We want to build a tracked crawler that does screw weight sounding (JIS A 1221) on house plots. The customers are ground survey firms that send one person and a van, and we expect about 150 machines a year. It has to travel over soft, freshly graded soil at 3 km/h or better, and also creep at under 1 km/h up a 15 degree van ramp. Ready to travel it must stay within 2.0 m long, 1.2 m wide and 1.8 m high, and weigh no more than 450 kg with everything on board.

It works with the standard 19 mm rods, 750 mm long with M14 joints, and the 200 mm screw point. It should sound to 10 m; a full string weighs about 23 kg. The rod has to be loaded in the standard's steps up to 1 kN, and the load must stay on while the rod sinks, even when it drops suddenly. When sinking stops, the rod is turned at 30 rpm against up to 100 N m, and the half turns are counted for every 250 mm. Afterwards the machine pulls its own rods out. The operator needs the record in hand before leaving the plot.

There's no mains on these sites. The test electrics should run on 100 V and draw about 900 W. Expect rain and mud. The machine must stand plumb on ground that slopes 4 degrees in any direction, and nothing may fall if the power fails or someone hits the stop, even with the full string hanging. How you get there is up to you.

## Design

**1. What the brief fixes**

- The rod sets the stroke. One 750 mm rod goes down per stroke, so the chuck travels 800 mm.
- 10 m / 0.75 m = 13.3, so the machine carries fourteen rods.
- The test loads are 1 kN down and 100 N m. Lifting takes the moving mass, the 23 kg string and the soil's grip.
- On the ramp at the 450 kg limit, the slope takes 4,415 N x sin 15° = 1.14 kN. Rolling drag, taken as a tenth of the weight, adds 0.44 kN.

**2. Load the rod with a sinking carriage**

A screw drive could press the rod, but it would have to chase a rod that drops suddenly. A weight follows by itself and, sinking steadily, can't press harder than its own value. Changing plates by hand for each load step would stop the test every time.

So the whole chuck carriage is the weight. It weighs 1,045 N: 1 kN for the rod and 45 N allowed for drag. The lift motor, clutch and reducer ride on it. On the mast they would add 13 kg to the machine, because the carriage would need that much more plate. Five steel plates trim the total. The heaviest is about 6 kg, so one person can hang them.

**3. Hold back part of the weight with a slipping clutch**

For the lower steps, a magnetic powder clutch carries part of the carriage. The motor always runs in the lifting direction and the clutch slips while the carriage sinks. Its current sets the load.

- The carriage climbs a fixed 10B roller chain on a 13-tooth sprocket of 32.8 mm working radius. A self-locking lead screw would not let it sink.
- At the sprocket shaft the clutch would need 1,045 N x 0.0328 m = 34 N m. Ahead of the last 10.3:1 it needs 3.3 N m, so a 10 N m unit does.
- An ordinary sprocket's radius varies by about 1 - cos(180°/13) = 3%, or 30 N in 1 kN. Involute teeth on the straight chain keep the radius steady.
- The 200 W motor gives 1.12 N m x 68 x 0.85 / 0.0328 m = 1.97 kN, rated as 1.95 kN, at 86 mm/s. Carriage and string take 1.27 kN, which leaves about 680 N to free the rods.
- A one-way stopper gear ties the sprocket to the braked motor. Carriage and string put 4.1 N m on it; the 2 N m spring brake holds 6 N m after the motor's 3:1 gear. While the motor runs, the stopper also limits sinking to 86 x 44/20 = 190 mm/s.

**4. Turn and grip the rod**

- A 400 W gear motor gives 2.12 N m x 60 x 0.8 = 102 N m. It drives the hollow spindle through two equal 23-tooth sprockets.
- A freewheel lets a sinking rod turn ahead of the motor. One bearing is rated 138 N m, below the drive's 150 N m peak, so two sit side by side.
- Nine 12 mm balls engage three grooves in the rod. Shared evenly, 100 N m puts 100 / (9 x 0.012) = 930 N sideways on each. Three balls would carry 2.8 kN each.
- A sprung sleeve locks the balls, and an 11 mm push frees the rod. Spindle and sleeve are case-hardening steel.
- Two flats on the spindle pass a proximity switch, one pulse per half turn. A 600-pulse encoder on the sprocket shaft reads depth at 0.34 mm a pulse.

**5. Guide the carriage on a mast**

The rod stands 286 mm ahead of the mast's centre, in a notch in the deck. Eight cam followers grip two rails, with the upper and lower sets 255 mm apart. Pulling rods loads them most: the lift's 2.9 kN peak, even if all of it hung at the rod, 347 mm from the chain, gives 1.0 kN m, or 3.9 kN at each level. Eccentric studs set the play, and four side rollers centre the carriage.

The mast is 100 x 100 x 6 steel tube. That moment stresses it to only about 15 MPa, so stiffness and rail spacing decide its size. The C45 rails are welded to the bare mast and milled afterwards, because welding pulls them out of line.

**6. Keep the carrier short**

The control box and generator sit in trays along the left side, and the rods lean in a rack on the right. In line with the deck, either unit would block the weights in front or stand where the operator walks behind.

- Drive comes from a 2.6 kW petrol engine. Electric drive would share the 900 W supply. On soft soil that drags at a quarter of 450 kg, 3 km/h already takes 0.92 kW at the tracks.
- In top gear the tracks have 270 N m on a 115 mm radius, or 2.4 kN, against the ramp's 1.6 kN. The lowest gear multiplies that by four.
- Tracks 160 mm wide with 630 mm on the ground give a mean pressure of 18 kPa at 370 kg.
- The main clutch is a roller that tightens the V-belt. Two dog clutches steer.
- Four legs swing down and are pinned. Their screws reach 106 mm below the tracks on a base of 1,355 x 590 mm. Corner to corner that is 1,478 mm, which levels 4.1° with the uphill foot at track height. That foot can be drawn in further, until a track touches, which leaves some reserve for feet that sink.

**7. Power, signals and weather**

A 1.6 kVA generator feeds the control box, which holds two inverters, a 24 V supply, the controller, a display and a printer. The stop button drops the contactor and the brake coil together.

One 25-core cable runs along the deck and hangs in a free loop to the carriage. On the carriage, stripped cores are shut in a sealed aluminium box with glands. A sheet roof under the lift motor sheds rain away from clutch and reducer.

**8. How the pieces are made, at 150 a year**

- Chassis, deck, carriage and legs: sawn tube and laser-cut plate, mostly S235, welded and painted. The deck's side sills, which carry the legs, are S355.
- Covers, trays, rack and control box: mostly DC01 sheet, laser-cut and bent, with relieved corners.
- Idler and sprocket wheels: cast iron with 3° draft, parted on the mid-plane, then turned. The sprocket wheels are also broached.
- Gear case and reducer wall: milled 6061 aluminium. Bearing bores and pillar seats are cut in one set-up, so that three spigoted pillars bring the shafts into line.
- Gears: C45, hobbed and hardened.
- Spindle and sleeve: turned, hardened and ground.
- Rods: 42CrMo4 bar, turned and milled, with hardened grooves.
- Bought: engine, gearbox, tracks, generator, motors, clutches, reducer, chains, bearings, cam followers and electrical units.

**9. Assembly and service**

1. Weld the chassis. Fit the belt clutch, engine, gearbox and belt, then the wheels and tracks.
2. Bolt on the deck with its trays and rack, then the controls and legs.
3. Mill the mast's rails, weld the mast to its base, fit the chain and bolt the base down.
4. Build the chuck into the carriage, lower it over the rails and close the mast with its top bar.
5. Build the lift drive on the bench. The sprocket shaft, with both bearings on, stands beside the clutch, and the gear case goes over both. The clutch overlaps the bearing, so neither can follow the other in.
6. Shim the drive square to the chain and dowel it. Fit the rear wall, wiring and covers.
7. Hang the weights.
8. Fit the control box, generator, cables and rods. Then trim the weight and calibrate each load step on a load cell under the rod.

The left cover carries no wires and comes off for greasing the final gears. The lift chain is oiled through a window in the carriage's rear plate.

**10. Check against the brief**

| Target | Verdict |
|---|---|
| 2.0 x 1.2 x 1.8 m | Met: 1.81 x 1.01 x 1.62 m, with a leg handle at its widest |
| 450 kg | Estimated at 370 to 400 kg; to be weighed |
| 3 km/h; creep under 1 km/h | Met by gearing: 3.5 and 0.9 km/h |
| 15° ramp | Pull is enough, at 2.4 kN against 1.6 kN even in top gear; the grip of muddy tracks, braking and tipping to be tested |
| Soft soil | To be tested |
| 10 m depth | Missed: 9.95 m at most, and less when the legs raise the machine |
| 19 x 750 mm rods, M14 joints, 200 mm point | Sizes met, but the chuck only grips rods with its drive grooves, not plain standard ones. To ask the buyer: will grooved rods supplied with the machine do? |
| Load stays on as the rod sinks | Missed in sudden drops faster than 190 mm/s, where the stopper holds the carriage back. Its gears must allow a faster sink, to be found in trials on soft plots, and need a larger case, as they fill theirs; the load on the lift motor, its inverter, brake and braking resistor grows in step, so all four must be sized again, and the buffers too, for the harder landing |
| 1 kN in steps | Full load set by trimming; its steadiness over the stroke and the accuracy of the lower steps to be tested |
| 100 N m at 30 rpm | Speed met: 400 W / 2.12 N m is 1,800 rpm, and 60:1 makes that 30 rpm. Torque to be tested: 102 N m at rated power, before chain and seal losses. If these eat up the spare 2 N m, motor and inverter must go up a size |
| Pulling the rods out | To be tested in stiff soil; where the 660 N left with fifteen rods won't free them, the lift drive needs a stronger motor, inverter and reducer, and above 2.9 kN of lift a stronger clutch too |
| Nothing falls | Brake holds 1.5 times the load by calculation; to be tested. No clamp holds the string while the chuck is open, so a self-tightening one must go into the deck's notch; its room under the lowered carriage has to be worked out |
| 4° slope | Reach met: 4.1° in the worst direction, corner to corner. Sinking feet to be tested; no spirit level is fitted, so a round one must be fixed to the base and set true to the mast |
| 100 V, 900 W | Voltage met. The motors give 600 W at their shafts; total draw to be tested |
| Half turns, depth and record on site | Turn switch, depth encoder and printer are fitted; the controller's software is to be tested |
| Rain and mud | To be tested. The generator and its plug stand in the open, so they need a rain cover that leaves cooling air and exhaust free |
| One operator | To be tested on site |

**Weak spots**

- At the bottom of the stroke the last rod's lower end is still 4 mm above ground, so only thirteen rods and the point go in. The rack has one free nest, and a fifteenth rod must go there: 14 x 0.75 m + 0.2 m = 10.7 m, enough even with the legs fully out. Its weight takes 16 N off the 680 N left for pulling.
- There is no load cell on board. The load relies on the clutch's calibration, which must be checked for drift.
- The feet don't swivel, so on a slope they bear on an edge. Feet on ball joints must replace them, and the screws must then be keyed against turning with their nuts, which the fixed feet now prevent.
- The free cable loop can catch on things, and has to be led in a guide over the whole stroke.

**Open points**

- The model below still lacks the string clamp and the faster stopper, the latter with its larger gear case and resized lift motor, inverter, brake, braking resistor and buffers. Both hold up its release, as does the buyer's answer on the rods.
- The extra rod, the level, the swivelling feet, the cable guide and the generator's rain cover are missing from it too, and must be added before release.

design.py (build123d, millimetres) builds the pieces and their assembly, and ends with product, the parts list, where each made piece names the folder of its shop programs. Its other words: bodies: what moves as one, the first standing still; joins: how the copies of a body hold; joints: a tree, each at 0 in the pose drawn; stops: copies that meet at the end of a range; couples: gears, screws, belts and cables; rolls: how it runs on the floor; springs: their two ends; cables: drawn only; order: each copy with the way it comes from, and how far; show: about six seconds of the product at work; along: threaded on before the wire is fixed; bends: pressed aside as the other moves; yearly: how many are made in a year; spec: the ratings, loads, sizes and flows of such a product; drives: what moves each axis; tools: tool points with their payload; harnesses: wires and cables with their ends, holds and runs, cut to length. Part 1 of 6:

FILE: design.py
"""Automatic screw weight sounding tester on a walk-behind tracked carrier.

The rod end points to -x, the control box and the generator stand toward -y, and the mast is on x = y = 0.
"""
import math
from collections import defaultdict

from build123d import *


# Tracks and running gear
IDLER_X, WHEELBASE, AXLE_Z, TRACK_Y = -125, 630, 135, 235
DRIVE_X, ROCKER_X = IDLER_X + WHEELBASE, IDLER_X + WHEELBASE / 2
TRACK_W, TRACK_T, TRACK_PITCH, TRACK_LINKS, LUG_H = 160, 14, 60, 33, 16
WHEEL_R, RIM_R, RIM_W, WEB_T, SPOKES, WHEEL_TEETH, DRAFT = 105, 88, 26, 14, 5, 12, 3
HUB_R, HUB_W, SEAL_W, SEAL_ROOM = 32, 40, 7, 8
IDLER_W = HUB_W + 2 * SEAL_ROOM
ROLLER_R, ROLLER_W, ROLLER_DX, ROLLER_DZ = 55, 96, 120, -50
ROCKER_GAP, ROCKER_T = 104, 6
IDLER_AXLE_D, ROCKER_SHAFT_D, ROCKER_BUSH = 35, 30, (25, 32, 25)
ROCKER_W = ROCKER_GAP + 2 * ROCKER_T
DRIVE_AXLE_D, SPLINE, DRIVE_AXLE_END = 35, (6, 26, 32, 6), TRACK_Y + HUB_W / 2 - 1  # ISO 14: splines, core, outside, width

# Chassis, engine and handlebars
CHASSIS_Y, CHASSIS_T, CHASSIS_TOP, TIE_T = 134, 6, 340, 12  # side plates, and the ties across them
BEARER, BEARER_X, BEARER_BOLT_Y, SPACER_D, SPACER_HOLE = 35, (-170, 130, 345), 115, 20, 20.25  # the deck's cross members
TENSION_X, TENSION_Y = -193, 118
FLANGE_BOLTS, FLANGE_Y = [(-42, -35), (42, -35), (-42, 35), (42, 0)], 133  # of the transmission
ENGINE_X, ENGINE_Y, BED_Z, BED_T, CRANK_H = 675, 75, 310, 5, 106
ENGINE_FEET = [(x, y) for x in (-96, 66) for y in (-37, -103)]
INPUT_X, INPUT_Z, BELT_Y, ENGINE_PULLEY, INPUT_PULLEY = 600, 215, 111, 80, 140  # belt drive
BELT_ROLLER_R, BELT_ROLLER_W, BELT_OVER, SELECTOR_Z = 40, 19, 3.3, 200
ARM_AT, ARM_L, ARM_T, ARM_SWING, ARM_STOP = (710, 225), 80, 10, 13, (30, 17)  # belt clutch
ARM_POSTS, CABLE_POST, CABLE_PULL, CABLE_SPRING_L, HOOK = [(0, 30), (-53, -5)], (0, 60), 21, 36, 5
PIVOT_D, PIVOT_L, ARM_HUB_D, ARM_HUB_L, ARM_BUSH = 12, 40, 22, 29.5, (16, 12)  # the belt runs between the two bushes
GATE_X, GATE_Z, GATE_SLOT, GATE_STEP, GATE_SHIFT = 832.5, 390, 84, 28, 16
BAR_D, BAR_WALL, BAR_Y, BAR_BEND = 25, 3, 198, 75
BAR_PATH = [(473, 335), (770, 790), (1040, 790)]
CROSS_D, CROSS_WALL, CROSS_Y, THROTTLE_UP = 40, 4, 225, 460
HOOP_D, HOOP_X, HOOP_L, HOOP_Z, HOOP_BEND = 22, 730, 180, 250, 66
CONSOLE_X, CONSOLE_L, CONSOLE_Z, CONSOLE_SCREWS = 872, 125, 808, (838, 862)
POST_X, POST_Y, POST_L, POST_LEAN, LATCH_OPEN, LATCH_OVER = 788, 115, 175, 25, 32, 204
POST_PLATE_T, LATCH_T = 5, 6
GUARD_X, GUARD_Y, GUARD_Z, CONSOLE_DROP = 388, 150, 595, 70

# Deck, trays, legs and rod rack
DECK_X0, DECK_X1, DECK_Y, DECK_Z, DECK_T = -490, 825, 325, 390, 3
SILL_W, SILL_H = 25, 40
DECK_DRAIN_D = 20  # under the drain of the mast's seat
TRAY_Z, TRAY_H, TRAY_ARMS = 362, 55, (-190, 15, 240, 595)
LOOP_L, LOOP_H = 250, 55
LEG_Z, LEG_OFFSET, LEG_LOCK, LEG_GAP = 450, 40, 30, 60.4
LEG_Y = DECK_Y - LEG_GAP / 2
LEG_TUBE, LEG_NUT_L, LEG_HANDLE_L, FOOT_TURN = (-55, 235), 25, 58, 20
FOOT_X, FOOT_T, LEG_SCREW_L, LEG_PITCH = 260, 6, 340, 5
LEG_SPIGOT, LEG_GROOVE = 25, 14  # of the nut
SCREW_STOP_T, SCREW_STOP_CONE, SCREW_STOP_HOLE = 8, 4.5, 16  # the cone leads the disc into the tube; the hole takes a plug weld
LEG_TRAVEL = LEG_TUBE[1] - LEG_SPIGOT - FOOT_X + LEG_SCREW_L  # ends 106 below the tracks
RACK_Y, RACK_W, RACK_T, RACK_HEEL, RACK_SLOPE = 217, 104, 2, (568, 390), 40
ROD_D, ROD_L, ROD_STUD, ROD_PITCH, ROD_HOLE = 19, 750, 20, 23, 19.6  # JIS A 1221 rod, M14 joints
ROD_GROOVE, ROD_GROOVE_R, GROOVE_RAMP = (650, 700), 6, 45  # drive grooves for the chuck's balls
ROD_FLATS, ROD_FLATS_W, ROD_FLATS_L = (48, 733), 16, 16  # for a spanner

# Base and mast
BASE, BASE_X0, BASE_X1, BASE_Y, BASE_BOLTS = 50, -420, 180, 175, (-340, BEARER_X[1])
BASE_Z = DECK_Z + BASE
MAST, MAST_WALL, MAST_L = 100, 6, 1110
RAIL, RAIL_Z, RAIL_L = 25, 465, 1105  # they start 25 above the seat, so that the torch passes under them
RAIL_BAR, RAIL_FOOT = 28, 6  # the head is milled after welding, the foot stays as drawn
TOP_BAR_L, TOP_POST_L = 400, 25
CHAIN_X, CHAIN_Z, CHAIN_PITCH, CHAIN_LINKS, LIFT_TEETH = 61, 512, 15.875, 59, 13  # ISO 606 10B-1
ANCHOR_Z, ANCHOR_H, BUFFER_Y = (480, 1490), 30, 105
ANCHOR_SCREWS = [(y, z) for y in (-16, 16) for z in (-7, 7)]
LIFT_RANGE = [-85, 715]

# Carriage
BEAM_X0, BEAM_X1, BEAM_Y, BEAM_T, BEAM_Z0, BEAM_Z1, FLOOR_T = -377, 187, 120, 10, 545, 625, 8
FLOOR_Z = BEAM_Z0 + FLOOR_T
TOWER_X0, TOWER_X1, TOWER_Y, TOWER_T, TOWER_Z = -90, 50, 77, 12, 867
FOLLOWERS = [(x, z) for z in (580, 835) for x in (-27.52, 27.52)]
ECCENTRIC, HOLDER_SHIM = 0.5, 0.5  # these set the play of the guide
SIDE_ROLLERS, SIDE_ROLLER_D, HOLDER_X, HOLDER_T, HOLDER_SCREW = (650, 795), 16, 6.1, 8, 16
SIDE_ROLLER_Y = MAST / 2 + RAIL + SIDE_ROLLER_D / 2 + 0.03
WEIGHT_W, WEIGHT_H, WEIGHT_T, WEIGHT_Z, WEIGHTS, WEIGHT_BOLT = 210, 190, 20, 617, 5, (78, 660)
WEIGHT_TRIM = 107  # the carriage weighs 1045 N: 1 kN on the rod, and 45 N for the drag of its drive and rollers
CHUCK_PITCH, CHUCK_TEETH, CHUCK_LINKS = 12.7, 23, 42  # ISO 606 08B-1
CHUCK_CENTRES = (CHUCK_LINKS - CHUCK_TEETH) * CHUCK_PITCH / 2
MOTOR_X = -165
ROD_X = MOTOR_X - CHUCK_CENTRES
PLATE_SCREWS, HOUSING_PCD, MOTOR_FOOT = (-360, -300, -115), 96, 12
MOTOR_BOLTS = [(x, y) for x in (-54, 54) for y in (-66, 66)]
SEAL_HOLDER_D, SEAL_HOLDER_T, SEAL_PCD, SEAL_PILOT = 78, 10, 65, 35.3
SPROCKET_Z, HOUSING_Z, HOUSING_L, FREEWHEEL_Z, FREEWHEEL_W = 570.5, 600, 90, 559, 21
SPINDLE_L, SPINDLE_BORE, SPINDLE_TOP, COLLAR_D, SEAT_Z, SLEEVE_Z, SLEEVE_L, TARGET_Z = 255, 19.5, 36, 52, 706, 718, 74, 658
BALL_D, BALL_ROWS, BALL_R = 12, (739, 758, 777), 12.04  # three balls a row
SLEEVE_STROKE, SLEEVE_SKIRT, LAND, RELIEF_R, RAMP = 11, 16, (2.3, 2.5), 21.75, 30
SPRING_L = BALL_ROWS[0] - LAND[0] - SEAT_Z
HANDLE_SHORT, HANDLE_LONG, HANDLE_X, HANDLE_Y, CASE_HANDLE_Z = 96, 130, -200, 108, 735

# Lift drive: module 2 gears, 3 x 44/20 x 7 x 44/30 = 68 : 1
# The clutch sits ahead of the last 10.3 : 1, so that each N m of it takes 313 N off the rod
MODULE, BACKLASH = 2, 0.15
Z_PINION, Z_IDLER, Z_INPUT, Z_STOPPER, Z_OUTPUT, Z_FINAL, REDUCTION = 20, 22, 44, 54, 30, 44, 7
CASE_X0, CASE_X1, CASE_Y, CASE_WALL, CASE_W, CASE_TOP, COVER_Y, COVER_TOP = 55, 195, 105, 15, 55, 866, -167, 762
MOTOR_AXIS = (133, 804)
IDLER_AXIS = (MOTOR_AXIS[0], MOTOR_AXIS[1] - MODULE * (Z_PINION + Z_IDLER) / 2)
CLUTCH_AXIS = (MOTOR_AXIS[0], MOTOR_AXIS[1] - MODULE * Z_STOPPER)
LIFT_R = LIFT_TEETH * CHAIN_PITCH / 2 / math.pi
LIFT_X = CHAIN_X + LIFT_R
LIFT_AXIS = (LIFT_X, CLUTCH_AXIS[1] - math.sqrt((MODULE * (Z_OUTPUT + Z_FINAL) / 2) ** 2 - (CLUTCH_AXIS[0] - LIFT_X) ** 2))
WALL_Y, UNIT_PCD, REDUCER_PCD, REDUCER_PILOT = -54, 75, 62, 52
CASE_FEET, WALL_FEET, DOWEL_X, FOOT_END, FOOT_W, FOOT_SHIM = (70, 153), (115, 153), 134, 165, 14.5, 0.5
FOOT_Z = FLOOR_Z + FOOT_SHIM
PILLARS, PILLAR_D, SPIGOT_D, SPIGOT_L = [(90, 751), (92, 576), (150, 600)], 18, 12, 7.5
COVER_SCREWS = [(67, 854), (183, 854), (67, 668), (183, 638)]
LIMIT_SENSORS, LIMIT_Y = [(66, 575), (66, 765)], -27  # they sense the chain's anchors, 5 before the buffers
LIFT_SOCKET, SKIRT_SCREWS, SKIRT_Z = (-100, 677), (-105, 0, 85), 636
PANEL_TOP, CASE_SCREW_Z, END_SCREWS, LIP_SCREWS = 752, 735, [(186.5, 660), (186.5, 710)], [(80, 612), (160, 612)]
ROOF_Z, ROOF_FALL, ROOF_SLOPE, ROOF_X, ROOF_Y, ROOF_GROMMET = 755, 2, 30, (-23, 62.5), -61, (50, 24)  # about the motor's axis
JUNCTION_X, JUNCTION_Y, JUNCTION_Z, JUNCTION_WALL = (116, 167), (-158, -97, -44), (647, 727), 8  # the terminal box steps round the gears
JUNCTION_LID, JUNCTION_WINDOW = (JUNCTION_X[0], 176, *JUNCTION_Z), (126, 166, 659, 715)
JUNCTION_SCREWS = [(y, z) for y in (-138, -100, -62) for z in (651, 723)]
JUNCTION_LID_SCREWS = [(x, z) for x in (122, 170) for z in (653, 721)]
FRONT_GLANDS = {"chuck": (16, -113, 706), "TURN": (12, -113, 681), "UPPER": (12, -136, 708), "LOWER": (12, -136, 688), "encoder": (12, -136, 668)}  # thread, y, z
END_GLANDS = {"lift": (16, 180, 700), "clutch": (12, 180, 667)}  # thread, x, z
GROMMETS, LEAD_CLIP, TOWER_WEB_T = [FRONT_GLANDS[name][1:] for name in ("chuck", "TURN")], (-100, 612), 5

# Control box and generator
BOX_X, BOX_Y, BOX_Z, BOX_L, BOX_W, BOX_H, SHEET = -87.5, -477, 374, 295, 290, 393, 1.5
BOX_SOCKET, BOX_HANDLE_Z, BOX_CATCH_Y, BOX_GLAND = (7, 92), 350, -105, (100, 200)
DOOR_SCREWS = [(x, z) for x in (-128, 0, 128) for z in (58, 165, 272) if (x, z) != (0, 165)]
WINDOW, WINDOW_OPENING, WINDOW_T = (-135, 47, 131, 329), (-114, 26, 152, 308), 5
WINDOW_SCREWS = [(y, z) for y in (-124, -44, 36) for z in (142, 230, 318) if (y, z) != (-44, 230)]
SPONGE_T, SPONGE_GAP, STANDOFF_D = 5, 3.5, 7.1  # closed-cell EPDM: 0.06 MPa squeezes it down to the standoffs, 130 N a screw
AIR_SLOT, BAFFLE_W = (120, 292, 338), 248  # half its width, sill, top
BUTTONS = [(-12, -93), (24, -93), (-2, -28), (42, -28), (92, -13), (92, 55)]
STOP_AT, TOGGLE_AT, BUZZER_AT, DISPLAY_AT, PRINTER_AT = (85, -91), (28, 42), (88, 115), (-72, 72), (-90, -62)
DISPLAY_BODY, DISPLAY_BEZEL, PRINTER_BODY, PRINTER_BEZEL = (48, 40), (58, 50), (32, 48), (38, 54)  # half sizes
DISPLAY_SCREWS = [(x, y) for x in (-53, 53) for y in (-45, 45)]
GASKET_T, GASKET_GAP = 1.5, 1.2  # squeezed by a fifth
THIN_SPONGE_T, THIN_SPONGE_GAP = 2, 1.4  # under display and printer
BREAKER_AT = (7, 145)
BOARD_DROP, BOARD_T = 35, 1.6
BOARD_OUTLINE = [(-140, 5), (10, 5), (10, 136), (-140, 136)]
BOARD_HOLES = [(x, y) for x in (-133, 3) for y in (12, 129)]
BOARD_SOCKETS = {"J1": (-2, 30), "J2": (-127, 62), "J3": (-124, 34), "J4": (-52, 12), "J5": (-68, 12), "J6": (0, 52), "J7": (-90, 12), "J8": (-113, 127),
                 "J10": (0, 100), "J11": (-24, 12), "J12": (-6, 76), "J13": (-112, 12)}
LID_H = 40
LID_HOOK = (BOX_CATCH_Y, 4.5 - LID_H)
GENERATOR_X, GENERATOR_Y, GENERATOR_L, GENERATOR_W = 417, -471.5, 485, 280
# Units on the box's floor: x, y, length, width, height
FLOOR_UNITS = {"chuck": (65, 100, 128, 68, 130), "lift": (65, 22, 128, 68, 130), "supply": (65, -40, 129, 30, 97),
               "contactor": (-80, -95, 70, 45, 75), "filter": (5, -100, 70, 45, 35), "resistor": (89, -100, 80, 45, 26)}
EARTH_BAR, PANEL_EARTH, DOOR_EARTH, SOCKET_EARTH, FRAME_EARTH = (-70, 95), (-128, -126), (-95, 200), (-128, 707), (152, 640)
EARTH_BLOCK, JUNCTION_EARTH, BAR_SCREWS, BLOCK_SCREWS = (150, -124), (180, -85), (-36, 36), (-20, 20)
BOX_BOND, DECK_BONDS = (120, 85), [(101, -280), (585, -280)]  # earth studs of the carrier

# Standards
PITCH = {3: 0.5, 4: 0.7, 5: 0.8, 6: 1, 8: 1.25, 10: 1.5, 12: 1.75, 14: 2}  # ISO 261
KEYS = {12: (4, 4, 2.5), 16: (5, 5, 3), 20: (6, 6, 3.5), 22: (6, 6, 3.5), 25: (8, 7, 4), 30: (8, 5, 3.1), 35: (10, 8, 5)}  # DIN 6885, sheet 3 on 30: width, height, seat
CIRCLIPS = {12: (11.5, 1), 16: (15.2, 1), 20: (19, 1.2), 22: (21, 1.2), 30: (28.6, 1.5), 35: (33, 1.5), 36: (34, 1.75)}  # DIN 471: groove, thickness
BEARINGS = {"6004": (20, 42, 12, 27), "6202": (15, 35, 11, 21.4), "6007": (35, 62, 14, 44.5), "CSK20": (20, 47, 14, 28.6)}  # bore, outside, width, over the inner ring
TIGHT = 0.01  # of the ring that turns under the load: k5 on a shaft, N7 in a wheel. The other ring slides, in H7 or on h6
END_FLOAT = 0.3  # of the sprocket shaft between its two walls
DRIVING = 0.014  # of the one-way bearing's rings, m5 and N6: the fit carries 30 N m against the stopper's 4
HEXAGONS = {4: (7, 2.8, 3.2, 5), 5: (8, 3.5, 4.7, 6.2), 6: (10, 4, 5.2, 7), 8: (13, 5.3, 6.8, 9.2), 10: (16, 6.4, 8.4, 11.4), 12: (18, 7.5, 10.8, 14.4)}  # flats, head, nut, lock nut
WASHERS = {6: (6.4, 12, 1.6), 8: (8.4, 16, 1.6), 10: (10.5, 20, 2), 12: (13, 24, 2.5)}  # ISO 7089
SOCKETS = {3: (5.5, 2.5, 5.7, 2), 4: (7, 3, 7.6, 2.5), 5: (8.5, 4, 9.5, 3), 6: (10, 5, 10.5, 4), 8: (13, 6, 14, 5)}  # cap head and key, button head and key

X, Y, Z = Vector(1, 0, 0), Vector(0, 1, 0), Vector(0, 0, 1)
CUT = Mode.SUBTRACT
S235, DC01, C45, ALLOY, CASE_STEEL, ALUMINIUM, IRON = ("mild steel S235", "steel DC01", "steel C45", "alloy steel 42CrMo4",
                                                       "case-hardening steel 16MnCr5", "aluminium 6061-T6", "cast iron")
S355 = "structural steel S355"
YELLOW, AMBER, CREAM, GREEN = "#e2cd3c paint", "#dba820 paint", "#ddd5c0 paint", "#1f7a48 paint"
GREY, BLACK, BROWN, RED = "#8e9296 paint", "#1c1c1e paint", "#54463a paint", "#c8242e plastic"


# Features that the pieces are built from

def sin(degrees):
    return math.sin(math.radians(degrees))


def cos(degrees):
    return math.cos(math.radians(degrees))


def circle_of(centre, diameter, count=4, start=45):
    return [(centre[0] + diameter / 2 * cos(start + 360 * k / count), centre[1] + diameter / 2 * sin(start + 360 * k / count)) for k in range(count)]


def block(x0, x1, y0, y1, z0, z1, mode=Mode.ADD, r=0, along=Axis.Z):
    """A box between its faces, with the edges along one axis rounded."""
    with BuildPart() as box:
        with Locations(((x0 + x1) / 2, (y0 + y1) / 2, (z0 + z1) / 2)):
            Box(abs(x1 - x0), abs(y1 - y0), abs(z1 - z0))
        if r:
            fillet(box.edges().filter_by(along) if along else box.edges(), r)
    add(box.part, mode=mode)


def boss(d, start, end, at=((0, 0),), axis="z", mode=Mode.ADD):
    """Cylinders along an axis; at lists their other two coordinates."""
    low, way = min(start, end), {"x": X, "y": Y, "z": Z}[axis]
    origins = [{"x": (low, u, v), "y": (u, low, v), "z": (u, v, low)}[axis] for u, v in at]
    add([Solid.make_cylinder(d / 2, abs(end - start), Plane(origin, z_dir=way)) for origin in origins], mode=mode)


def holes(d, start, end, at=((0, 0),), axis="z"):
    boss(d, start, end, at, axis, CUT)


def slots(d, travel, start, end, at):
    """Holes along z, drawn out along x."""
    with BuildSketch(Plane.XY.offset(start)) as sketch:
        with Locations(*at):
            SlotCenterToCenter(travel, d)
    extrude(sketch.sketch, end - start, mode=CUT)


def outline(points, r=0, plane=Plane.XY):
    """A closed polygon; a point's third number is its own corner radius."""
    with BuildSketch() as sketch:
        with BuildLine():
            Polyline(*[p[:2] for p in points], close=True)
        make_face()
        for p in points:
            if radius := p[2] if len(p) > 2 else r:
                fillet(sketch.vertices().sort_by_distance((*p[:2], 0))[0], radius)
    return plane * sketch.sketch


def plate(points, t, r=0, plane=Plane.XY, mode=Mode.ADD):
    extrude(outline(points, r, plane), t, dir=plane.z_dir, mode=mode)


def turned(profile, plane=Plane.XY, mode=Mode.ADD):
    """Revolves (radius, z) points about the plane's z; a third number chamfers that corner."""
    points = []
    for before, p, after in zip([profile[-1], *profile], profile, [*profile[1:], profile[0]]):
        here = Vector(*p[:2])
        points += [tuple(here + (Vector(*q[:2]) - here).normalized() * p[2])[:2] for q in (before, after)] if len(p) > 2 else [p]
    with BuildPart() as body:
        revolve(outline(points, plane=Plane.XZ), Axis.Z)
    add(plane * body.part, mode=mode)


def tapped(d, depth, at, into):
    """A blind thread, drilled three pitches deeper."""
    core, deep = round(d - PITCH[d] + 0.01, 1) / 2, depth + 3 * PITCH[d]
    turned([(0, 0), (d / 2, 0), (d / 2, depth), (core, depth), (core, deep), (0, deep + 0.6 * core)], Plane(at, z_dir=into), CUT)


def hexagon(flats, z0, z1, mode=Mode.ADD):
    with BuildSketch(Plane.XY.offset(z0)) as sketch:
        RegularPolygon(flats / 2, 6, major_radius=False)
    extrude(sketch.sketch, z1 - z0, mode=mode)


def box_tube(w, h, wall, z0, z1):
    """Hollow section along z, w along x."""
    with BuildSketch(Plane.XY.offset(z0)) as section:
        RectangleRounded(w, h, 1.5 * wall)
        RectangleRounded(w - 2 * wall, h - 2 * wall, 0.5 * wall, mode=CUT)
    extrude(section.sketch, z1 - z0)


def bent_bar(points, radius, d, wall=0):
    """Rod or tube bent in the xy plane."""
    with BuildLine() as path:
        FilletPolyline(*points, radius=radius)
    with BuildSketch(Plane(Vector(points[0]), x_dir=Z, z_dir=Vector(points[1]) - Vector(points[0]))) as section:
        Circle(d / 2)
        if wall:
            Circle(d / 2 - wall, mode=CUT)
    sweep(section.sketch, path.wire())


def flange(at, out, up, width, length, t, angle=90, r=None):
    """A bend and the flat after it. at: the middle of the sheet's edge, inside the bend. Gives the next edge."""
    r, plane = r or t, Plane(at, x_dir=out, z_dir=out.cross(up))
    on = lambda radius, a: Vector(radius * sin(a), r - radius * cos(a))
    run = Vector(cos(angle), sin(angle)) * length
    with BuildSketch(plane) as section:
        with BuildLine():
            for radius in (r, r + t):
                ThreePointArc(on(radius, 0), on(radius, angle / 2), on(radius, angle))
            Line(on(r, 0), on(r + t, 0))
            Polyline(on(r, angle), on(r, angle) + run, on(r + t, angle) + run, on(r + t, angle))
        make_face()
    extrude(section.sketch, width / 2, both=True)
    return plane.from_local_coords(on(r, angle) + run), out * cos(angle) + up * sin(angle), up * cos(angle) - out * sin(angle)


def pan(length, width, height, t, up=Z, heights=None):
    """A sheet on z = 0 with four sides folded up or down, and relieved corners."""
    a, b, relief = length / 2 - 2 * t, width / 2 - 2 * t, t / 2
    block(-a, a, relief - b, b - relief, 0, t * up.Z)
    block(relief - a, a - relief, -b, b, 0, t * up.Z)
    for out, reach, half, high in zip((X, -X, Y, -Y), (a, a, b, b), (b, b, a, a), heights or [height] * 4):
        flange(out * reach + up * t, out, up, 2 * (half - relief), high - 2 * t, t)


def keyway_top(d):
    return d / 2 + KEYS[d][1] - KEYS[d][2] + 0.3


def keyed_bore(d, z0, z1):
    turned([(0, z0), (d / 2 + 0.5, z0), (d / 2, z0 + 0.5), (d / 2, z1 - 0.5), (d / 2 + 0.5, z1), (0, z1)], mode=CUT)
    block(0, keyway_top(d), -KEYS[d][0] / 2, KEYS[d][0] / 2, z0, z1, CUT)


def spline_section(play=0):
    """A straight-sided spline with one tooth on +x; play comes off each face of a shaft."""
    count, core, outside, width = SPLINE
    with BuildSketch(mode=Mode.PRIVATE) as section:
        with PolarLocations(core / 2, count):
            Rectangle(core / 2, width - 2 * play)
        Circle(outside / 2 - play, mode=Mode.INTERSECT)
        Circle(core / 2 - play)
    return section.sketch


def keyseat(d, z, length):
    with BuildSketch(Plane.YZ.offset(d / 2 - KEYS[d][2])) as seat:
        with Locations((0, z)):
            SlotOverall(length, KEYS[d][0], rotation=90)
    extrude(seat.sketch, KEYS[d][1], mode=CUT)


def groove(d, z, way=1, over=0):
    """Profile points of a circlip's groove, whose first flank is at z. over: of a seat above its nominal size."""
    low, high = sorted((z, z + way * (CIRCLIPS[d][1] + 0.1)))
    return [((d + over) / 2, low), (CIRCLIPS[d][0] / 2, low), (CIRCLIPS[d][0] / 2, high), ((d + over) / 2, high)]


def gear_teeth(teeth, width):
    """An involute spur gear, 20 degrees, with a tooth on +x."""
    pitch = MODULE * teeth / 2
    base, root, tip = pitch * cos(20), pitch - 1.25 * MODULE, pitch + MODULE
    involute = lambda r: math.degrees(math.tan(a := math.acos(min(base / r, 1))) - a)
    half = lambda r: 90 / teeth - math.degrees(BACKLASH / 2 / pitch) + involute(pitch) - involute(r)
    on = lambda r, a: (r * cos(a), r * sin(a))
    radii = [max(base, root) + (tip - max(base, root)) * f for f in (0, 0.15, 0.4, 0.7, 1)]
    with BuildSketch() as sketch:
        with BuildLine():
            for a in (360 * k / teeth for k in range(teeth)):
                for side in (-1, 1):
                    Spline(*[on(r, a + side * half(r)) for r in radii])
                    if base > root:
                        Line(on(root, a + side * half(root)), on(base, a + side * half(root)))
                Line(on(tip, a - half(tip)), on(tip, a + half(tip)))
                Line(on(root, a + half(root)), on(root, a + 360 / teeth - half(root)))
        make_face()
    extrude(sketch.sketch, width, dir=Z)


PIECES = {}


def made(name, material, finish, **words):
    """Lists the piece that the function below it builds."""
    PIECES[name] = {"folder": name.lower().replace(" ", "_"), "material": material, "finish": finish, **words}
    return lambda function: function


def bought(name, sold_as, material=None, finish=None, grams=None, **words):
    given = {"material": material, "finish": finish, "grams": grams}
    PIECES[name] = {"bought": sold_as, **{key: value for key, value in given.items() if value}, **words}
    return lambda function: function


def thread(d, start, end, male=False, pitch=None):
    return {"male": male, "d": d, "pitch": pitch or PITCH[d], "from": list(start), "to": list(end)}


# Chassis

BELT_RUN = Vector(INPUT_X - ENGINE_X, 0, INPUT_Z - BED_Z - CRANK_H)
BELT_PLANE = Plane((ENGINE_X, BELT_Y, BED_Z + CRANK_H), x_dir=BELT_RUN, z_dir=Y)
BELT_SLOPE = math.degrees(math.asin((INPUT_PULLEY - ENGINE_PULLEY) / 2 / BELT_RUN.length))
ARM_Y, RETURN_SPRING_L, ROLLER_PITCH_R = CHASSIS_Y - ARM_T - 1.5, math.dist(*ARM_POSTS) - 2 * HOOK, BELT_ROLLER_R + BELT_OVER
SPRING_Y = ARM_Y - 14


def on_arm(along, back, y=0):
    return Vector(ARM_AT[0] + back, y, ARM_AT[1] + along)


ADJUSTER, ADJUSTER_Z, EYE_L = (on_arm(*CABLE_POST).X, SPRING_Y), BED_Z + 23, 46
SHIELD_X, PULLEY_GUARD_Y, PULLEY_GUARD_SCREWS, PULLEY_GUARD_FOOT = 520, 79.5, [(700, 66), (770, 66)], (590, 122)


@made("Chassis side", S235, GREEN)
def make_chassis_side():
    with BuildPart() as side:
        plate([(-220, 100), (420, 100), (440, 80), (600, 80), (790, 215), (790, 316), (522, 316), (500, 367), (446, 367), (430, CHASSIS_TOP), (-220, CHASSIS_TOP)], CHASSIS_T, 10)
        for x0, x1 in ((-175, 150), (210, 405)):
            block(x0, x1, 180, 300, 0, CHASSIS_T, CUT, 30)
        with BuildSketch():
            with Locations((IDLER_X + 5, AXLE_Z)):
                SlotCenterToCenter(40, IDLER_AXLE_D + 0.4)  # the idlers' axle slides here to tension the tracks
            with Locations((DRIVE_X, AXLE_Z - 50)):
                SlotCenterToCenter(100, 50.4, rotation=90)
        extrude(amount=CHASSIS_T, mode=CUT)
        holes(11, 0, CHASSIS_T, [(DRIVE_X + x, AXLE_Z + z) for x, z in FLANGE_BOLTS])
        holes(ROCKER_SHAFT_D + 0.3, 0, CHASSIS_T, [(ROCKER_X, AXLE_Z)])
        holes(CROSS_D + 0.4, 0, CHASSIS_T, BAR_PATH[:1])
        holes(10.2, 0, CHASSIS_T, [ARM_AT])
        holes(6.6, 0, CHASSIS_T, [PULLEY_GUARD_FOOT])
        holes(6, 0, CHASSIS_T, BELT_GUARD_SCREWS + [(p.X, p.Z) for p in (on_arm(*ARM_STOP), on_arm(*ARM_POSTS[1]))])
    return side.part


@made("Tension beam", S235, GREEN)
def make_tension_beam():
    with BuildPart() as beam:
        block(-10, 10, -20, 20, -CHASSIS_Y, CHASSIS_Y)
        holes(11, -20, 20, [(0, -TENSION_Y), (0, TENSION_Y)], "x")
    return beam.part


@made("Chassis tie", S235, GREEN)
def make_chassis_tie():
    with BuildPart() as tie:
        block(-20, 20, -TIE_T / 2, TIE_T / 2, -CHASSIS_Y - CHASSIS_T, CHASSIS_Y + CHASSIS_T)
        holes(12, -TIE_T, TIE_T, [(0, -BEARER_BOLT_Y), (0, BEARER_BOLT_Y)], "y")
    return tie.part


@made("Gearbox shim", DC01, "zinc steel")
def make_gearbox_shim():
    with BuildPart() as shim:  # as many as the welded frame needs are slid in before the flanges are drawn up
        block(-56, 56, -49, 49, 0, CHASSIS_Y - FLANGE_Y, r=12)
        with BuildSketch():
            with Locations((0, 30)):
                SlotCenterToCenter(60, 51, rotation=90)
        extrude(amount=CHASSIS_Y - FLANGE_Y, mode=CUT)
        holes(11, 0, CHASSIS_Y - FLANGE_Y, FLANGE_BOLTS)
    return shim.part


@made("Engine bed", S235, GREEN)
def make_engine_bed():
    with BuildPart() as bed:
        block(SHIELD_X - ENGINE_X, 115, -CHASSIS_Y, CHASSIS_Y, 0, BED_T)
        block(-115, 82, BELT_Y - 22, CHASSIS_Y + 10, 0, BED_T, CUT, 6)  # for the belt and its roller
        slots(9, 16, 0, BED_T, [(x, ENGINE_Y + y) for x, y in ENGINE_FEET])  # the engine slides to suit the belt's length
        holes(6.6, 0, BED_T, [(ADJUSTER[0] - ENGINE_X, ADJUSTER[1])])
        holes(5, 0, BED_T, [(x - ENGINE_X, y) for x, y in PULLEY_GUARD_SCREWS])
    return bed.part


@made("Rocker shaft", S355, GREEN)
def make_rocker_shaft():
    neck, end, bar, journal = TRACK_Y - ROCKER_W / 2 - 0.2, TRACK_Y + ROCKER_W / 2 + 0.2, ROCKER_SHAFT_D / 2, ROCKER_BUSH[0] / 2 - 0.05
    with BuildPart() as shaft:
        turned([(0, -end), (journal, -end, 1), (journal, -neck), (bar, -neck), (bar, neck), (journal, neck), (journal, end, 1), (0, end)])
        for side in (-1, 1):
            tapped(10, 20, Z * side * end, Z * -side)
    return shaft.part


@made("Handle cross tube", S235, GREEN)
def make_handle_cross_tube():
    with BuildPart() as tube:  # each handlebar passes through it, and is welded all round at both walls
        add(make_ring(CROSS_D - 2 * CROSS_WALL, CROSS_D, 2 * CROSS_Y))
        holes(BAR_D + 0.25, -CROSS_D, CROSS_D, [(0, CROSS_Y + side * BAR_Y) for side in (-1, 1)], "x")
    return tube.part


BAR_POINTS = [tuple(Vector(p) - Vector(BAR_PATH[0]))[:2] for p in BAR_PATH]
BAR_RISE = Vector(BAR_POINTS[1]).normalized()
BAR_POINTS[0], BAR_UP = tuple(BAR_RISE * -22)[:2], Vector(BAR_RISE.X, 0, BAR_RISE.Y)


@made("Handlebar", S355, GREEN)
def make_handlebar():
    with BuildPart() as bar:
        bent_bar(BAR_POINTS, BAR_BEND, BAR_D, BAR_WALL)
        holes(6.6, -BAR_D, BAR_D, [(x - BAR_PATH[0][0], BAR_POINTS[2][1]) for x in CONSOLE_SCREWS] + [tuple(BAR_RISE * THROTTLE_UP)[:2]])
    return bar.part


HOOP_Y = CHASSIS_Y + CHASSIS_T + HOOP_D / 2
HOOP_POINTS = [(0, -HOOP_Y), (HOOP_L, -HOOP_Y), (HOOP_L, HOOP_Y), (0, HOOP_Y)]


@made("Guard hoop", S235, GREEN)
def make_guard_hoop():
    with BuildPart() as hoop:
        bent_bar(HOOP_POINTS, HOOP_BEND, HOOP_D, 2.5)
    return hoop.part


@made("Gear gate", S235, GREEN)
def make_gear_gate():
    with BuildPart() as gate:
        pan(85, 140, 30, 2, -Z, heights=(30, GATE_Z - BED_Z + BED_T, 30, 30))
        block(-7, 7, -GATE_SLOT / 2, GATE_SLOT / 2, -2, 0, CUT, 2)
        for y in (-GATE_STEP, 0, GATE_STEP):  # six gears
            block(-GATE_SHIFT - 6, GATE_SHIFT + 6, y - 7, y + 7, -2, 0, CUT, 4)
    return gate.part


LEVER_POINTS = [(0, -12), (0, 240), (130, 370)]


@made("Gear lever", S355, "zinc steel")
def make_gear_lever():
    with BuildPart() as lever:
        bent_bar(LEVER_POINTS, 30, 12)
        holes(4, -6, 6)
    return lever.part


@made("Tension arm", S235, "zinc steel")
def make_tension_arm():
    lug = CABLE_POST[1] + 9
    with BuildPart() as arm:  # the main clutch: its roller takes 12 of slack out of the belt
        plate([(-17, -17, 12), (ARM_L + 12, -12), (ARM_L + 12, 12), (17, 12), (9, lug), (-9, lug)], ARM_T, 6)
        holes(ARM_BUSH[0], 0, ARM_T)  # H7, reamed in line with the hub after welding
        holes(10, 0, ARM_T, [(ARM_L, 0)])
        holes(6, 0, ARM_T, [ARM_POSTS[0], CABLE_POST])
    return arm.part


@made("Arm hub", S235, "zinc steel")
def make_arm_hub():
    with BuildPart() as hub:
        turned([(ARM_BUSH[0] / 2, 0), (ARM_HUB_D / 2, 0), (ARM_HUB_D / 2, ARM_HUB_L, 0.5), (ARM_BUSH[0] / 2, ARM_HUB_L)])
    return hub.part


BELT_GUARD = (560, 758, 317, 468)
BELT_GUARD_SCREWS = [(585, 297), (736, 297)]


@made("Belt guard", DC01, GREEN)
def make_belt_guard():
    x0, x1, z0, z1 = BELT_GUARD
    with BuildPart() as guard:
        plate([(x0, z0), (x0 + 12, z0), (x0 + 12, z0 - 30, 5), (x1 - 12, z0 - 30, 5), (x1 - 12, z0), (x1, z0), (x1, z1 - 1), (x1 - 1, z1), (x0 + 1, z1), (x0, z1 - 1)], SHEET)
        for x, out, lip in ((x1, X, 20), (x0, -X, 40)):  # the lips shut the gaps beside the crankcase
            flange(*flange(Vector(x, (z0 + z1 - 1) / 2, SHEET), out, Z, z1 - z0 - 1, 61, SHEET), z1 - z0 - 1, lip, SHEET)
        flange(Vector((x0 + x1) / 2, z1, SHEET), Y, Z, x1 - x0 - 2, 61, SHEET)
        holes(6.6, 0, SHEET, BELT_GUARD_SCREWS)
    return guard.part


@made("Pulley guard", DC01, GREEN)
def make_pulley_guard():
    top, rim = BED_Z - BED_T - 2 * SHEET, []
    corners = [Vector(p) for p in ((SHIELD_X + 12, 137), (675, 137), (787, 217), (787, top), (680, top))]
    with BuildPart() as guard:  # shuts in the belt's lower half and the clutch
        for a, b in zip(corners, corners[1:]):
            run = (b - a).normalized()
            rim += [tuple(a + run)[:2], tuple(b - run)[:2]]
            if a.Y < top:
                edge, out, up = flange((a + b) / 2, run.cross(Z), -Z, (b - a).length - 2, CHASSIS_Y - PULLEY_GUARD_Y - 3 * SHEET, SHEET)
                if a.Y == b.Y:  # a foot, bolted to the side plate
                    flange(Vector(PULLEY_GUARD_FOOT[0], edge.Y, edge.Z) - up * SHEET, out, -up, 40, 19, SHEET)
                    holes(6.6, edge.Z, edge.Z - 5, [PULLEY_GUARD_FOOT])
            else:
                flange((a + b) / 2 + Z * SHEET, Y, Z, (b - a).length - 2, 19, SHEET)
        slot = [(rim[-1][0] - 1, top - 1), (INPUT_X + 13, top - 1, 3), (INPUT_X + 13, INPUT_Z - 13, 8), (INPUT_X - 13, INPUT_Z - 13, 8), (INPUT_X - 13, top, 3)]
        plate(rim + slot + [(rim[0][0], top, 3)], SHEET)
        block(SHIELD_X, DRIVE_X + 58, 130, 140, PULLEY_GUARD_Y - FLANGE_Y + 18, -60, CUT)  # clears the transmission's flange
        holes(5.5, top, top + 2 * SHEET, [(x, PULLEY_GUARD_Y - y) for x, y in PULLEY_GUARD_SCREWS], "y")
    return guard.part


@made("Pulley shield", S235, GREEN)
def make_pulley_shield():
    low, step, top, neck = AXLE_Z + 26, AXLE_Z + 52, BED_Z - BED_T, FLANGE_Y - 18
    with BuildPart() as shield:  # shuts the belt's room at the front
        plate([(PULLEY_GUARD_Y, low, 3), (neck, low, 3), (neck, step, 3), (CHASSIS_Y, step), (CHASSIS_Y, top), (PULLEY_GUARD_Y, top)], 3)
    return shield.part


@made("Console", DC01, CREAM)
def make_console():
    half = BAR_Y - BAR_D / 2 - 4
    with BuildPart() as console:
        block(-CONSOLE_L, 0, -half, half, -2, 0)
        flange(Vector(-CONSOLE_L, 0, -2), -X, -Z, 2 * half, 60, 2, CONSOLE_DROP, 40)
        for side in (-1, 1):
            flange(Vector(-40, side * half, -2), Y * side, -Z, 80, 30, 2)
            block(-83, -80, side * (half - 2), side * half, -2, 0, CUT)
        holes(6.6, -BAR_Y, BAR_Y, [(x - CONSOLE_X, BAR_PATH[2][1] - CONSOLE_Z) for x in CONSOLE_SCREWS], "y")
    return console.part


GUARD_END = Vector(CONSOLE_X - CONSOLE_L - GUARD_X - 47 * sin(CONSOLE_DROP), CONSOLE_Z - DECK_Z - 42 + 47 * cos(CONSOLE_DROP))
GUARD_POINTS = [(0, -10), (0, GUARD_Z - DECK_Z), *[(GUARD_END.X - s * cos(CONSOLE_DROP), GUARD_END.Y - s * sin(CONSOLE_DROP)) for s in (40, 0)]]


@made("Guard rail", S235, CREAM)
def make_guard_rail():
    with BuildPart() as rail:
        bent_bar(GUARD_POINTS, 20, 10)
    return rail.part


@made("Post plate", S235, CREAM)
def make_post_plate():
    with BuildPart() as foot:
        block(-35, 35, -170, 170, 0, POST_PLATE_T, r=6)
    return foot.part


@made("Rest post", S235, CREAM)
def make_rest_post():
    with BuildPart() as post:
        box_tube(25, 25, 2, -20, POST_L)
        split(bisect_by=Plane.XY.rotated((0, POST_LEAN, 0)))
        holes(8.5, -15, 15, [(0, POST_L - 15)], "x")
    return post.part


@made("Latch bar", S355, CREAM)
def make_latch_bar():
    with BuildPart() as bar:
        block(-13, 2 * POST_Y + 18, -12.5, 12.5, 0, LATCH_T, r=6)
        holes(8.5, 0, LATCH_T)
        block(2 * POST_Y - 8, 2 * POST_Y + 8, -13, 6.5, 0, LATCH_T, CUT)  # drops over a screw's head
    return bar.part


# Running gear

def wheel_casting(width, teeth=0, stock=0):
    """A five-spoked wheel, parted on z = 0; stock is left on the hub's faces."""
    lean = math.tan(math.radians(DRAFT))
    hub, web, rim = width / 2 + stock, WEB_T / 2, RIM_W / 2
    upper = [(0, hub), (HUB_R - hub * lean, hub), (HUB_R - web * lean, web, 4), (RIM_R, web, 3), (RIM_R + 2, rim, 2), (WHEEL_R - rim * lean, rim, 2)]
    with BuildPart() as wheel:
        revolve(outline([*upper, (WHEEL_R, 0), *[(p[0], -p[1], *p[2:]) for p in upper[::-1]]], plane=Plane.XZ), Axis.Z)
        with BuildSketch(mode=Mode.PRIVATE) as windows:
            Circle(RIM_R - 4)
            Circle(HUB_R + 5, mode=CUT)
            with PolarLocations(WHEEL_R / 2, SPOKES):
                Rectangle(WHEEL_R, 20, mode=CUT)
            fillet(windows.vertices(), 7)
        for side in (-1, 1):
            extrude(Plane(Z * side * web, x_dir=X, z_dir=Z * -side) * windows.sketch, web, taper=DRAFT, mode=CUT)
        if teeth:
            with BuildPart(mode=Mode.PRIVATE) as tooth:
                extrude(outline([(WHEEL_R - 6, -15), (WHEEL_R + 16, -7, 4), (WHEEL_R + 16, 7, 4), (WHEEL_R - 6, 15)]), 10, both=True, taper=DRAFT)
            with PolarLocations(0, teeth):
                add(tooth.part)
    return wheel.part


def bearing_bores(bearing, half, clear, room=0, tight=TIGHT):
    """Cuts a seat for the bearing at each end of a hub, with a shoulder between them. room: for a seal in front of it."""
    d, w = BEARINGS[bearing][1] - tight, BEARINGS[bearing][2] + room
    end = [(clear / 2, half - w), (d / 2, half - w), (d / 2, half - 0.5), (d / 2 + 0.5, half), (0, half)]
    turned([(r, -z) for r, z in end[::-1]] + end, mode=CUT)


@made("Idler wheel", IRON, BROWN)
def make_idler_wheel():
    with BuildPart() as wheel:
        add(wheel_casting(IDLER_W))
        bearing_bores("6004", IDLER_W / 2, 37, SEAL_ROOM)
    return wheel.part


@made("Sprocket wheel", IRON, BROWN)
def make_sprocket_wheel():
    with BuildPart() as wheel:
        add(wheel_casting(HUB_W, WHEEL_TEETH))
        extrude(spline_section(), HUB_W / 2, both=True, mode=CUT)  # 41 MPa on the flanks when one track takes all 270 N m
    return wheel.part


AXLE_CLIP_Y, AXLE_SEAT = CHASSIS_Y + CHASSIS_T + 3, (TRACK_Y - HUB_W / 2, TRACK_Y + HUB_W / 2 - 0.5)


@made("Idler axle", C45, "zinc steel")
def make_idler_axle():
    (neck, end), seat, bar = AXLE_SEAT, BEARINGS["6004"][0] / 2, IDLER_AXLE_D / 2
    half = [*groove(IDLER_AXLE_D, AXLE_CLIP_Y), (bar, neck - 11, 1), (12.5, neck - 11), (12.5, neck, 0.5), (seat, neck), (seat, end, 1), (0, end)]
    with BuildPart() as axle:  # 20 h6 seats for 6004 bearings; circlips outside the side plates take the push of a skid turn
        turned([(p[0], -p[1], *p[2:]) for p in half[::-1]] + half)
        holes(10, -bar, bar, [(0, -TENSION_Y), (0, TENSION_Y)], "x")
        for side in (-1, 1):
            tapped(8, 20, Z * side * end, Z * -side)
    return axle.part


@made("Idler spacer", S235, "steel")
def make_idler_spacer():
    half = HUB_W / 2 - BEARINGS["6004"][2]
    with BuildPart() as spacer:  # carries the press from one inner ring to the other; its rib centres it in the hub
        turned([(10.25, -half, 0.5), (13, -half), (13, -1.5), (18.25, -1.5), (18.25, 1.5), (13, 1.5), (13, half), (10.25, half, 0.5)])
    return spacer.part


@made("Track roller", S235, BROWN)
def make_track_roller():
    half = ROLLER_W / 2
    with BuildPart() as roller:  # its two treads straddle the track's horns
        turned([(0, -half), (ROLLER_R, -half, 2), (ROLLER_R, -32), (24, -32), (24, 32), (ROLLER_R, 32), (ROLLER_R, half, 2), (0, half)])
        bearing_bores("6202", half, 25, SEAL_ROOM)
    return roller.part


@made("Roller axle", C45, "zinc steel")
def make_roller_axle():
    neck, end, seat = ROLLER_W / 2 - SEAL_ROOM - BEARINGS["6202"][2], ROCKER_GAP / 2, BEARINGS["6202"][0] / 2
    with BuildPart() as axle:  # 15 h6 seats for 6202 bearings
        turned([(0, -end), (seat, -end, 0.5), (seat, -neck), (10, -neck), (10, neck), (seat, neck), (seat, end, 0.5), (0, end)])
        for side in (-1, 1):
            tapped(8, 17, Z * side * end, Z * -side)
    return axle.part


@made("Rocker plate", S235, GREY)
def make_rocker_plate():
    ends = [(-ROLLER_DX, ROLLER_DZ), (ROLLER_DX, ROLLER_DZ)]
    with BuildPart() as rocker:
        with BuildSketch():
            SlotArc(Edge.make_three_point_arc(ends[0], (0, 0), ends[1]), 56)
        extrude(amount=ROCKER_T, dir=Z)
        holes(40.3, 0, ROCKER_T)
        holes(8.5, 0, ROCKER_T, ends)
    return rocker.part


@made("Rocker hub", S235, GREY)
def make_rocker_hub():
    neck, end, bore = ROCKER_GAP / 2, ROCKER_W / 2, ROCKER_BUSH[1] / 2
    with BuildPart() as hub:
        turned([(bore, -end, 0.5), (20, -end, 0.5), (20, -neck), (22.5, -neck), (22.5, neck), (20, neck), (20, end, 0.5), (bore, end, 0.5)])
    return hub.part


def track_stations(shift):
    """Places along the track's inner face, a pitch apart, with z outward."""
    arc = WHEEL_TEETH * TRACK_PITCH / 2
    for k in range(TRACK_LINKS):
        lap, s = divmod((k + shift) * TRACK_PITCH, WHEELBASE + arc)
        yield Rot(0, 180 * lap, 0) * Pos(WHEELBASE / 2, 0, 0) * Rot(0, 180 * min(s / arc, 1), 0) * Pos(max(s - arc, 0), 0, WHEEL_R)


@bought("Track", "rubber track belt 160 x 60 x 33 with steel cords", "rubber NR", "black rubber", 10500)
def make_track():
    with BuildPart() as link:
        for side in (-1, 1):
            plate([(-12, 3), (-6, -18), (6, -18), (12, 3)], 10, plane=Plane.XZ.offset(side * 20 - 5))  # guide horns
            plate([(-11, side * 15), (11, side * 15), (22, side * TRACK_W / 2), (4, side * TRACK_W / 2)], LUG_H + 4, plane=Plane.XY.offset(TRACK_T - 4))
    with BuildPart() as track:
        with BuildSketch(Plane.XZ):
            SlotCenterToCenter(WHEELBASE, 2 * (WHEEL_R + TRACK_T))
            SlotCenterToCenter(WHEELBASE, 2 * WHEEL_R, mode=CUT)
        extrude(amount=TRACK_W / 2, both=True)
        with Locations(*track_stations(0.5)):
            add(link.part)
        with Locations(*track_stations(0)):
            Box(32, 23, 40, mode=CUT)  # for the sprocket's teeth
        split(bisect_by=Plane.XY.offset(-AXLE_Z))
    return track.part


# Engine, transmission and controls

ENGINE = "four-stroke petrol motor 118 cc, 2.6 kW, 7.3 N m, shaft 20 mm"
GEARBOX = "crawler gearbox, four forward gears from 25:1 to 100:1 and two reverse of 60:1 and 120:1, on detents, with steering dog clutches and spring brake"
GEARBOX_RATIO = 25  # top gear, 3.5 km/h; the lowest gives 0.9 km/h for ramps

@bought("Engine", ENGINE, "cast aluminium", "aluminium", 9800, threads=[thread(8, (x, y, 0), (x, y, 18)) for x, y in ENGINE_FEET])
def make_engine():
    with BuildPart() as engine:
        block(-75, 75, -127, -7, 14, 184, r=18, along=Axis.Y)
        block(-111, 81, -117, -23, 0, 20, r=8)
        with Locations(Pos(0, -65, CRANK_H) * Rot(0, -65, 0)):
            with Locations((0, 0, 70)):
                Cylinder(40, 140)
            with Locations(*[(0, 0, 86 + 10 * k) for k in range(5)]):
                Box(96, 100, 3)  # cooling fins
            with Locations((0, 0, 160)):
                Box(76, 88, 48)
        block(-205, -100, -95, -8, 205, 295, r=12, along=None)  # silencer
        block(-55, 55, -115, -30, 180, 215)
        boss(120, -8, 0, [(0, CRANK_H)], "y")
        holes(20.1, -30, 0, [(0, CRANK_H)], "y")
        holes(8, 0, 18, ENGINE_FEET)
    return engine.part


@bought("Engine fan cover", ENGINE, "pressed steel", "#a81e26 paint", 1400)
def make_engine_fan_cover():
    with BuildPart() as cover:
        turned([(0, 0), (98, 0), (98, 75, 10), (80, 75), (74, 113, 6), (0, 113)], Plane((0, -127, CRANK_H), z_dir=-Y))
        block(-160, 0, -195, -127, 85, 195, r=20, along=Axis.Y)
        with Locations(Plane((0, -240, CRANK_H), z_dir=-Y)):
            with PolarLocations(54, 14):
                Box(32, 9, 16, mode=CUT)  # air slots of the recoil starter
        block(30, 85, -228, -212, 160, 176, r=6, along=Axis.X)
    return cover.part


@bought("Engine air cleaner", ENGINE, "PP", "black plastic", 500)
def make_engine_air_cleaner():
    with BuildPart() as cleaner:
        block(-228, -112, -212, -112, 195, 292, r=14)
        fillet(cleaner.faces().sort_by(Axis.Z)[-1].edges(), 10)
        block(-231, -109, -215, -110, 232, 240, r=16)
        boss(26, 292, 302, [(-170, -162)])
    return cleaner.part


@bought("Engine tank", ENGINE, "steel", "#e8e4da paint", 1000)
def make_engine_tank():
    with BuildPart() as tank:
        block(-92, 108, -215, -12, 215, 305, r=26, along=None)
        block(-96, 112, -219, -8, 246, 250, r=30)
        boss(56, 305, 320, [(10, -115)])
    return tank.part


@bought("Engine shaft", ENGINE, "forged steel", "steel", 195)
def make_engine_shaft():
    with BuildPart() as shaft:
        turned([(0, -30), (10, -30), (10, 50, 1), (0, 50)])
        keyseat(20, BELT_Y - ENGINE_Y - 8, 25)
    return shaft.part


@bought("Gearbox", GEARBOX, "cast aluminium", "aluminium", 11000,
        threads=[thread(10, (x, s * FLANGE_Y, z), (x, s * (FLANGE_Y - 16), z)) for s in (-1, 1) for x, z in FLANGE_BOLTS])
def make_gearbox():
    top = (INPUT_X - DRIVE_X, INPUT_Z - AXLE_Z)
    with BuildPart() as case:
        plate([(-76, -74), (70, -74), (160, 20), (160, 142), (40, 142), (-76, 62)], 130, 35, Plane.XZ.offset(-65))
        boss(50, -205, 205, axis="y")
        for side in (-1, 1):
            block(-56, 56, side * (FLANGE_Y - 16), side * FLANGE_Y, -49, 49, r=12, along=Axis.Y)
            holes(10, side * (FLANGE_Y - 16), side * FLANGE_Y, FLANGE_BOLTS, "y")
        holes(INPUT_PULLEY + 10, 65, CHASSIS_Y, [top], "y")
        holes(DRIVE_AXLE_D + 0.1, -205, 205, axis="y")
        holes(20.1, -20, 65, [top], "y")
        holes(137, -15.1, 15.1, axis="y")
        holes(113, -15.1, 15.1, [top], "y")
        boss(36, 155, 250, [(0, SELECTOR_Z - AXLE_Z)], "x")
        holes(22.1, 160, 250, [(0, SELECTOR_Z - AXLE_Z)], "x")
    return case.part


@bought("Gearbox axle", GEARBOX, "steel", "steel", 2150, threads=[thread(12, (0, 0, DRIVE_AXLE_END), (0, 0, DRIVE_AXLE_END - 25))])
def make_gearbox_axle():
    neck, end, r = TRACK_Y - HUB_W / 2, DRIVE_AXLE_END, DRIVE_AXLE_D / 2
    with BuildPart() as axle:  # it ends 1 inside the hub, so that the bolt clamps the wheel against the shoulder
        turned([(0, 1), (68, 1), (68, 15), (r, 15), (r, neck), (0, neck)])
        extrude(Pos(0, 0, neck) * spline_section(0.02), end - neck)
        turned([(r - 2.5, end), (r, end - 2.5), (r, end)], mode=CUT)
        holes(12, end - 25, end)
    return axle.part


@bought("Gearbox input", GEARBOX, "steel", "steel", 900)
def make_gearbox_input():
    with BuildPart() as shaft:
        turned([(0, -15), (55.5, -15), (55.5, 15), (10, 15), (10, BELT_Y + 12, 1), (0, BELT_Y + 12)])
        keyseat(20, BELT_Y - 8, 25)
    return shaft.part


@bought("Gearbox selector", GEARBOX, "steel", "steel", 120)
def make_gearbox_selector():
    with BuildPart() as shaft:
        boss(22, DRIVE_X + 161 + GATE_SHIFT - GATE_X, 16, axis="x")
        holes(12.1, -11, 11)
        holes(4, -11, 11, axis="y")
    return shaft.part


def make_pulley(d):
    top = d / 2 + BELT_OVER
    with BuildPart() as pulley:  # ISO 4183 groove A
        turned([(0, -26), (20, -26), (20, -9), (top, -9), (top, -6.5), (top - 12, -2.13), (top - 12, 2.13), (top, 6.5), (top, 8.5), (0, 8.5)])
        keyed_bore(20, -26, 8.5)
        holes(6, 10, 20, [(0, -17)], "x")
    return pulley.part


for name, d, grams in (("Engine pulley", ENGINE_PULLEY, 550), ("Input pulley", INPUT_PULLEY, 1200)):
    bought(name, f"V-pulley A {d}, bore 20, keyway 6", IRON, "blackened steel", grams, threads=[thread(6, (20, 0, -17), (12.8, 0, -17))])


@bought("V-belt", "V-belt A, 13 x 8, inside length 760", "rubber", "black rubber", 85, flexible=True)
def make_v_belt():
    centres, r1, r2 = BELT_RUN.length, ENGINE_PULLEY / 2, INPUT_PULLEY / 2
    a, b = (-r1 * sin(BELT_SLOPE), r1 * cos(BELT_SLOPE)), (centres - r2 * sin(BELT_SLOPE), r2 * cos(BELT_SLOPE))
    roller = BELT_PLANE.to_local_coords(on_arm(ARM_L * cos(ARM_SWING), -ARM_L * sin(ARM_SWING), BELT_Y))
    normal = lambda line, r, way: line.normalized().rotate(Axis.Z, way * math.degrees(math.acos((r + ROLLER_PITCH_R) / line.length)))
    n1, n2 = normal(roller, r1, -1), normal(roller - X * centres, r2, 1)
    with BuildPart() as belt:
        with BuildLine() as path:
            Line(a, b)
            ThreePointArc(b, (centres + r2, 0), X * centres + n2 * r2)
            Line(X * centres + n2 * r2, roller - n2 * ROLLER_PITCH_R)
            ThreePointArc(*[roller - n.normalized() * ROLLER_PITCH_R for n in (n2, n1 + n2, n1)])
            Line(roller - n1 * ROLLER_PITCH_R, n1 * r1)
            ThreePointArc(n1 * r1, (-r1, 0), a)
        section = Plane(Vector(a), x_dir=Vector(a), z_dir=Vector(b) - Vector(a))
        sweep(outline([(BELT_OVER, -6.5), (BELT_OVER, 6.5), (BELT_OVER - 8, 3.59), (BELT_OVER - 8, -3.59)], plane=section), path.wire())
    return belt.part


BELT_ROLLER = "flanged flat idler pulley 80 mm for A belts, on a sealed ball bearing 6200-2RS"


@bought("Belt roller ring", BELT_ROLLER, "bearing steel", "steel", 22)
def make_belt_roller_ring():
    with BuildPart() as ring:
        turned([(5, 0), (8, 0), (8, 7.5), (10, 7.5), (10, 11.5), (8, 11.5), (8, BELT_ROLLER_W), (5, BELT_ROLLER_W)])
    return ring.part


@bought("Belt roller", BELT_ROLLER, "pressed steel", "zinc steel", 190)
def make_belt_roller():
    r, w = BELT_ROLLER_R, BELT_ROLLER_W
    half = [(10.03, 7.47), (8.03, 7.47), (8.03, 4), (17, 4), (17, 8), (r - 1.5, 8), (r - 1.5, 0.5), (r + 3, 0.5), (r + 3, 2), (r, 2)]
    with BuildPart() as roller:  # as large as the engine's pulley, and no faster
        turned(half + [(x, w - z) for x, z in half[::-1]])
    return roller.part


@made("Return spring", "spring steel", "steel")
def make_return_spring():
    return make_ring(9.2, 12, RETURN_SPRING_L)  # lets the clutch out when the hand lets go


@made("Cable spring", "spring steel", "steel")
def make_cable_spring():
    # The last 7.5 of the pull stretch it to 110 N: 70 N in the slack run, which needs 40. It bears the whole pull if the arm sticks
    return make_ring(17.6, 24, CABLE_SPRING_L)  # its half loops reach on over the post and through the eye


@bought("Cable eye", "swaged flat eye terminal for 2 mm Bowden wire", "steel", "zinc steel", 7)
def make_cable_eye():
    with BuildPart() as eye:  # the spring hooks into it
        block(-11, 11, -1.5, 1.5, 0, 2 * HOOK, r=2, along=Axis.Y)
        boss(3, HOOK, EYE_L)
        holes(5, -2, 2, [(0, HOOK)], "y")
    return eye.part


@bought("Cable adjuster", "Bowden cable adjuster M6 x 35", "steel", "zinc steel", 8, threads=[thread(6, (0, 0, 0), (0, 0, -35), male=True)])
def make_cable_adjuster():
    with BuildPart() as adjuster:
        shank(6, 35)
        hexagon(9, 0, 10)
        holes(3.1, -35, 10)
        holes(6.4, 3, 10)
    return adjuster.part


@bought("Grip", "handlebar grip 25 x 125", "rubber", "black rubber", 60)
def make_grip():
    with BuildPart() as grip:
        turned([(BAR_D / 2 - 0.4, -120), (16, -120), (16, 5, 3), (0, 5), (0, 0), (BAR_D / 2 - 0.4, 0)])
    return grip.part


HAND_LEVER = "control lever for Bowden cables, 21 mm pull, 25 mm clamp"
LEVER_PIVOT, LEVER_TIP, LEVER_CABLE = (6, -32), (112, -92), (-13, 0, -70)
LEVER_SWING = math.degrees(math.atan2(LEVER_PIVOT[1] - LEVER_TIP[1], LEVER_TIP[0] - LEVER_PIVOT[0]) + math.asin(9 / math.dist(LEVER_PIVOT, LEVER_TIP)))


@bought("Lever perch", HAND_LEVER, "aluminium", BLACK, 70)
def make_lever_perch():
    with BuildPart() as perch:
        boss(36, -9, 9, axis="x")
        block(-9, 12, -8, 8, -42, -14)
        block(LEVER_CABLE[0], -5, -8, 8, LEVER_CABLE[2] - 8, -26)  # the sheath bears here
        block(-5, 12, -4.1, 4.1, -42, -20, CUT)
        boss(6, -8, 8, [LEVER_PIVOT], "y")
        holes(BAR_D, -9, 12, axis="x")
    return perch.part
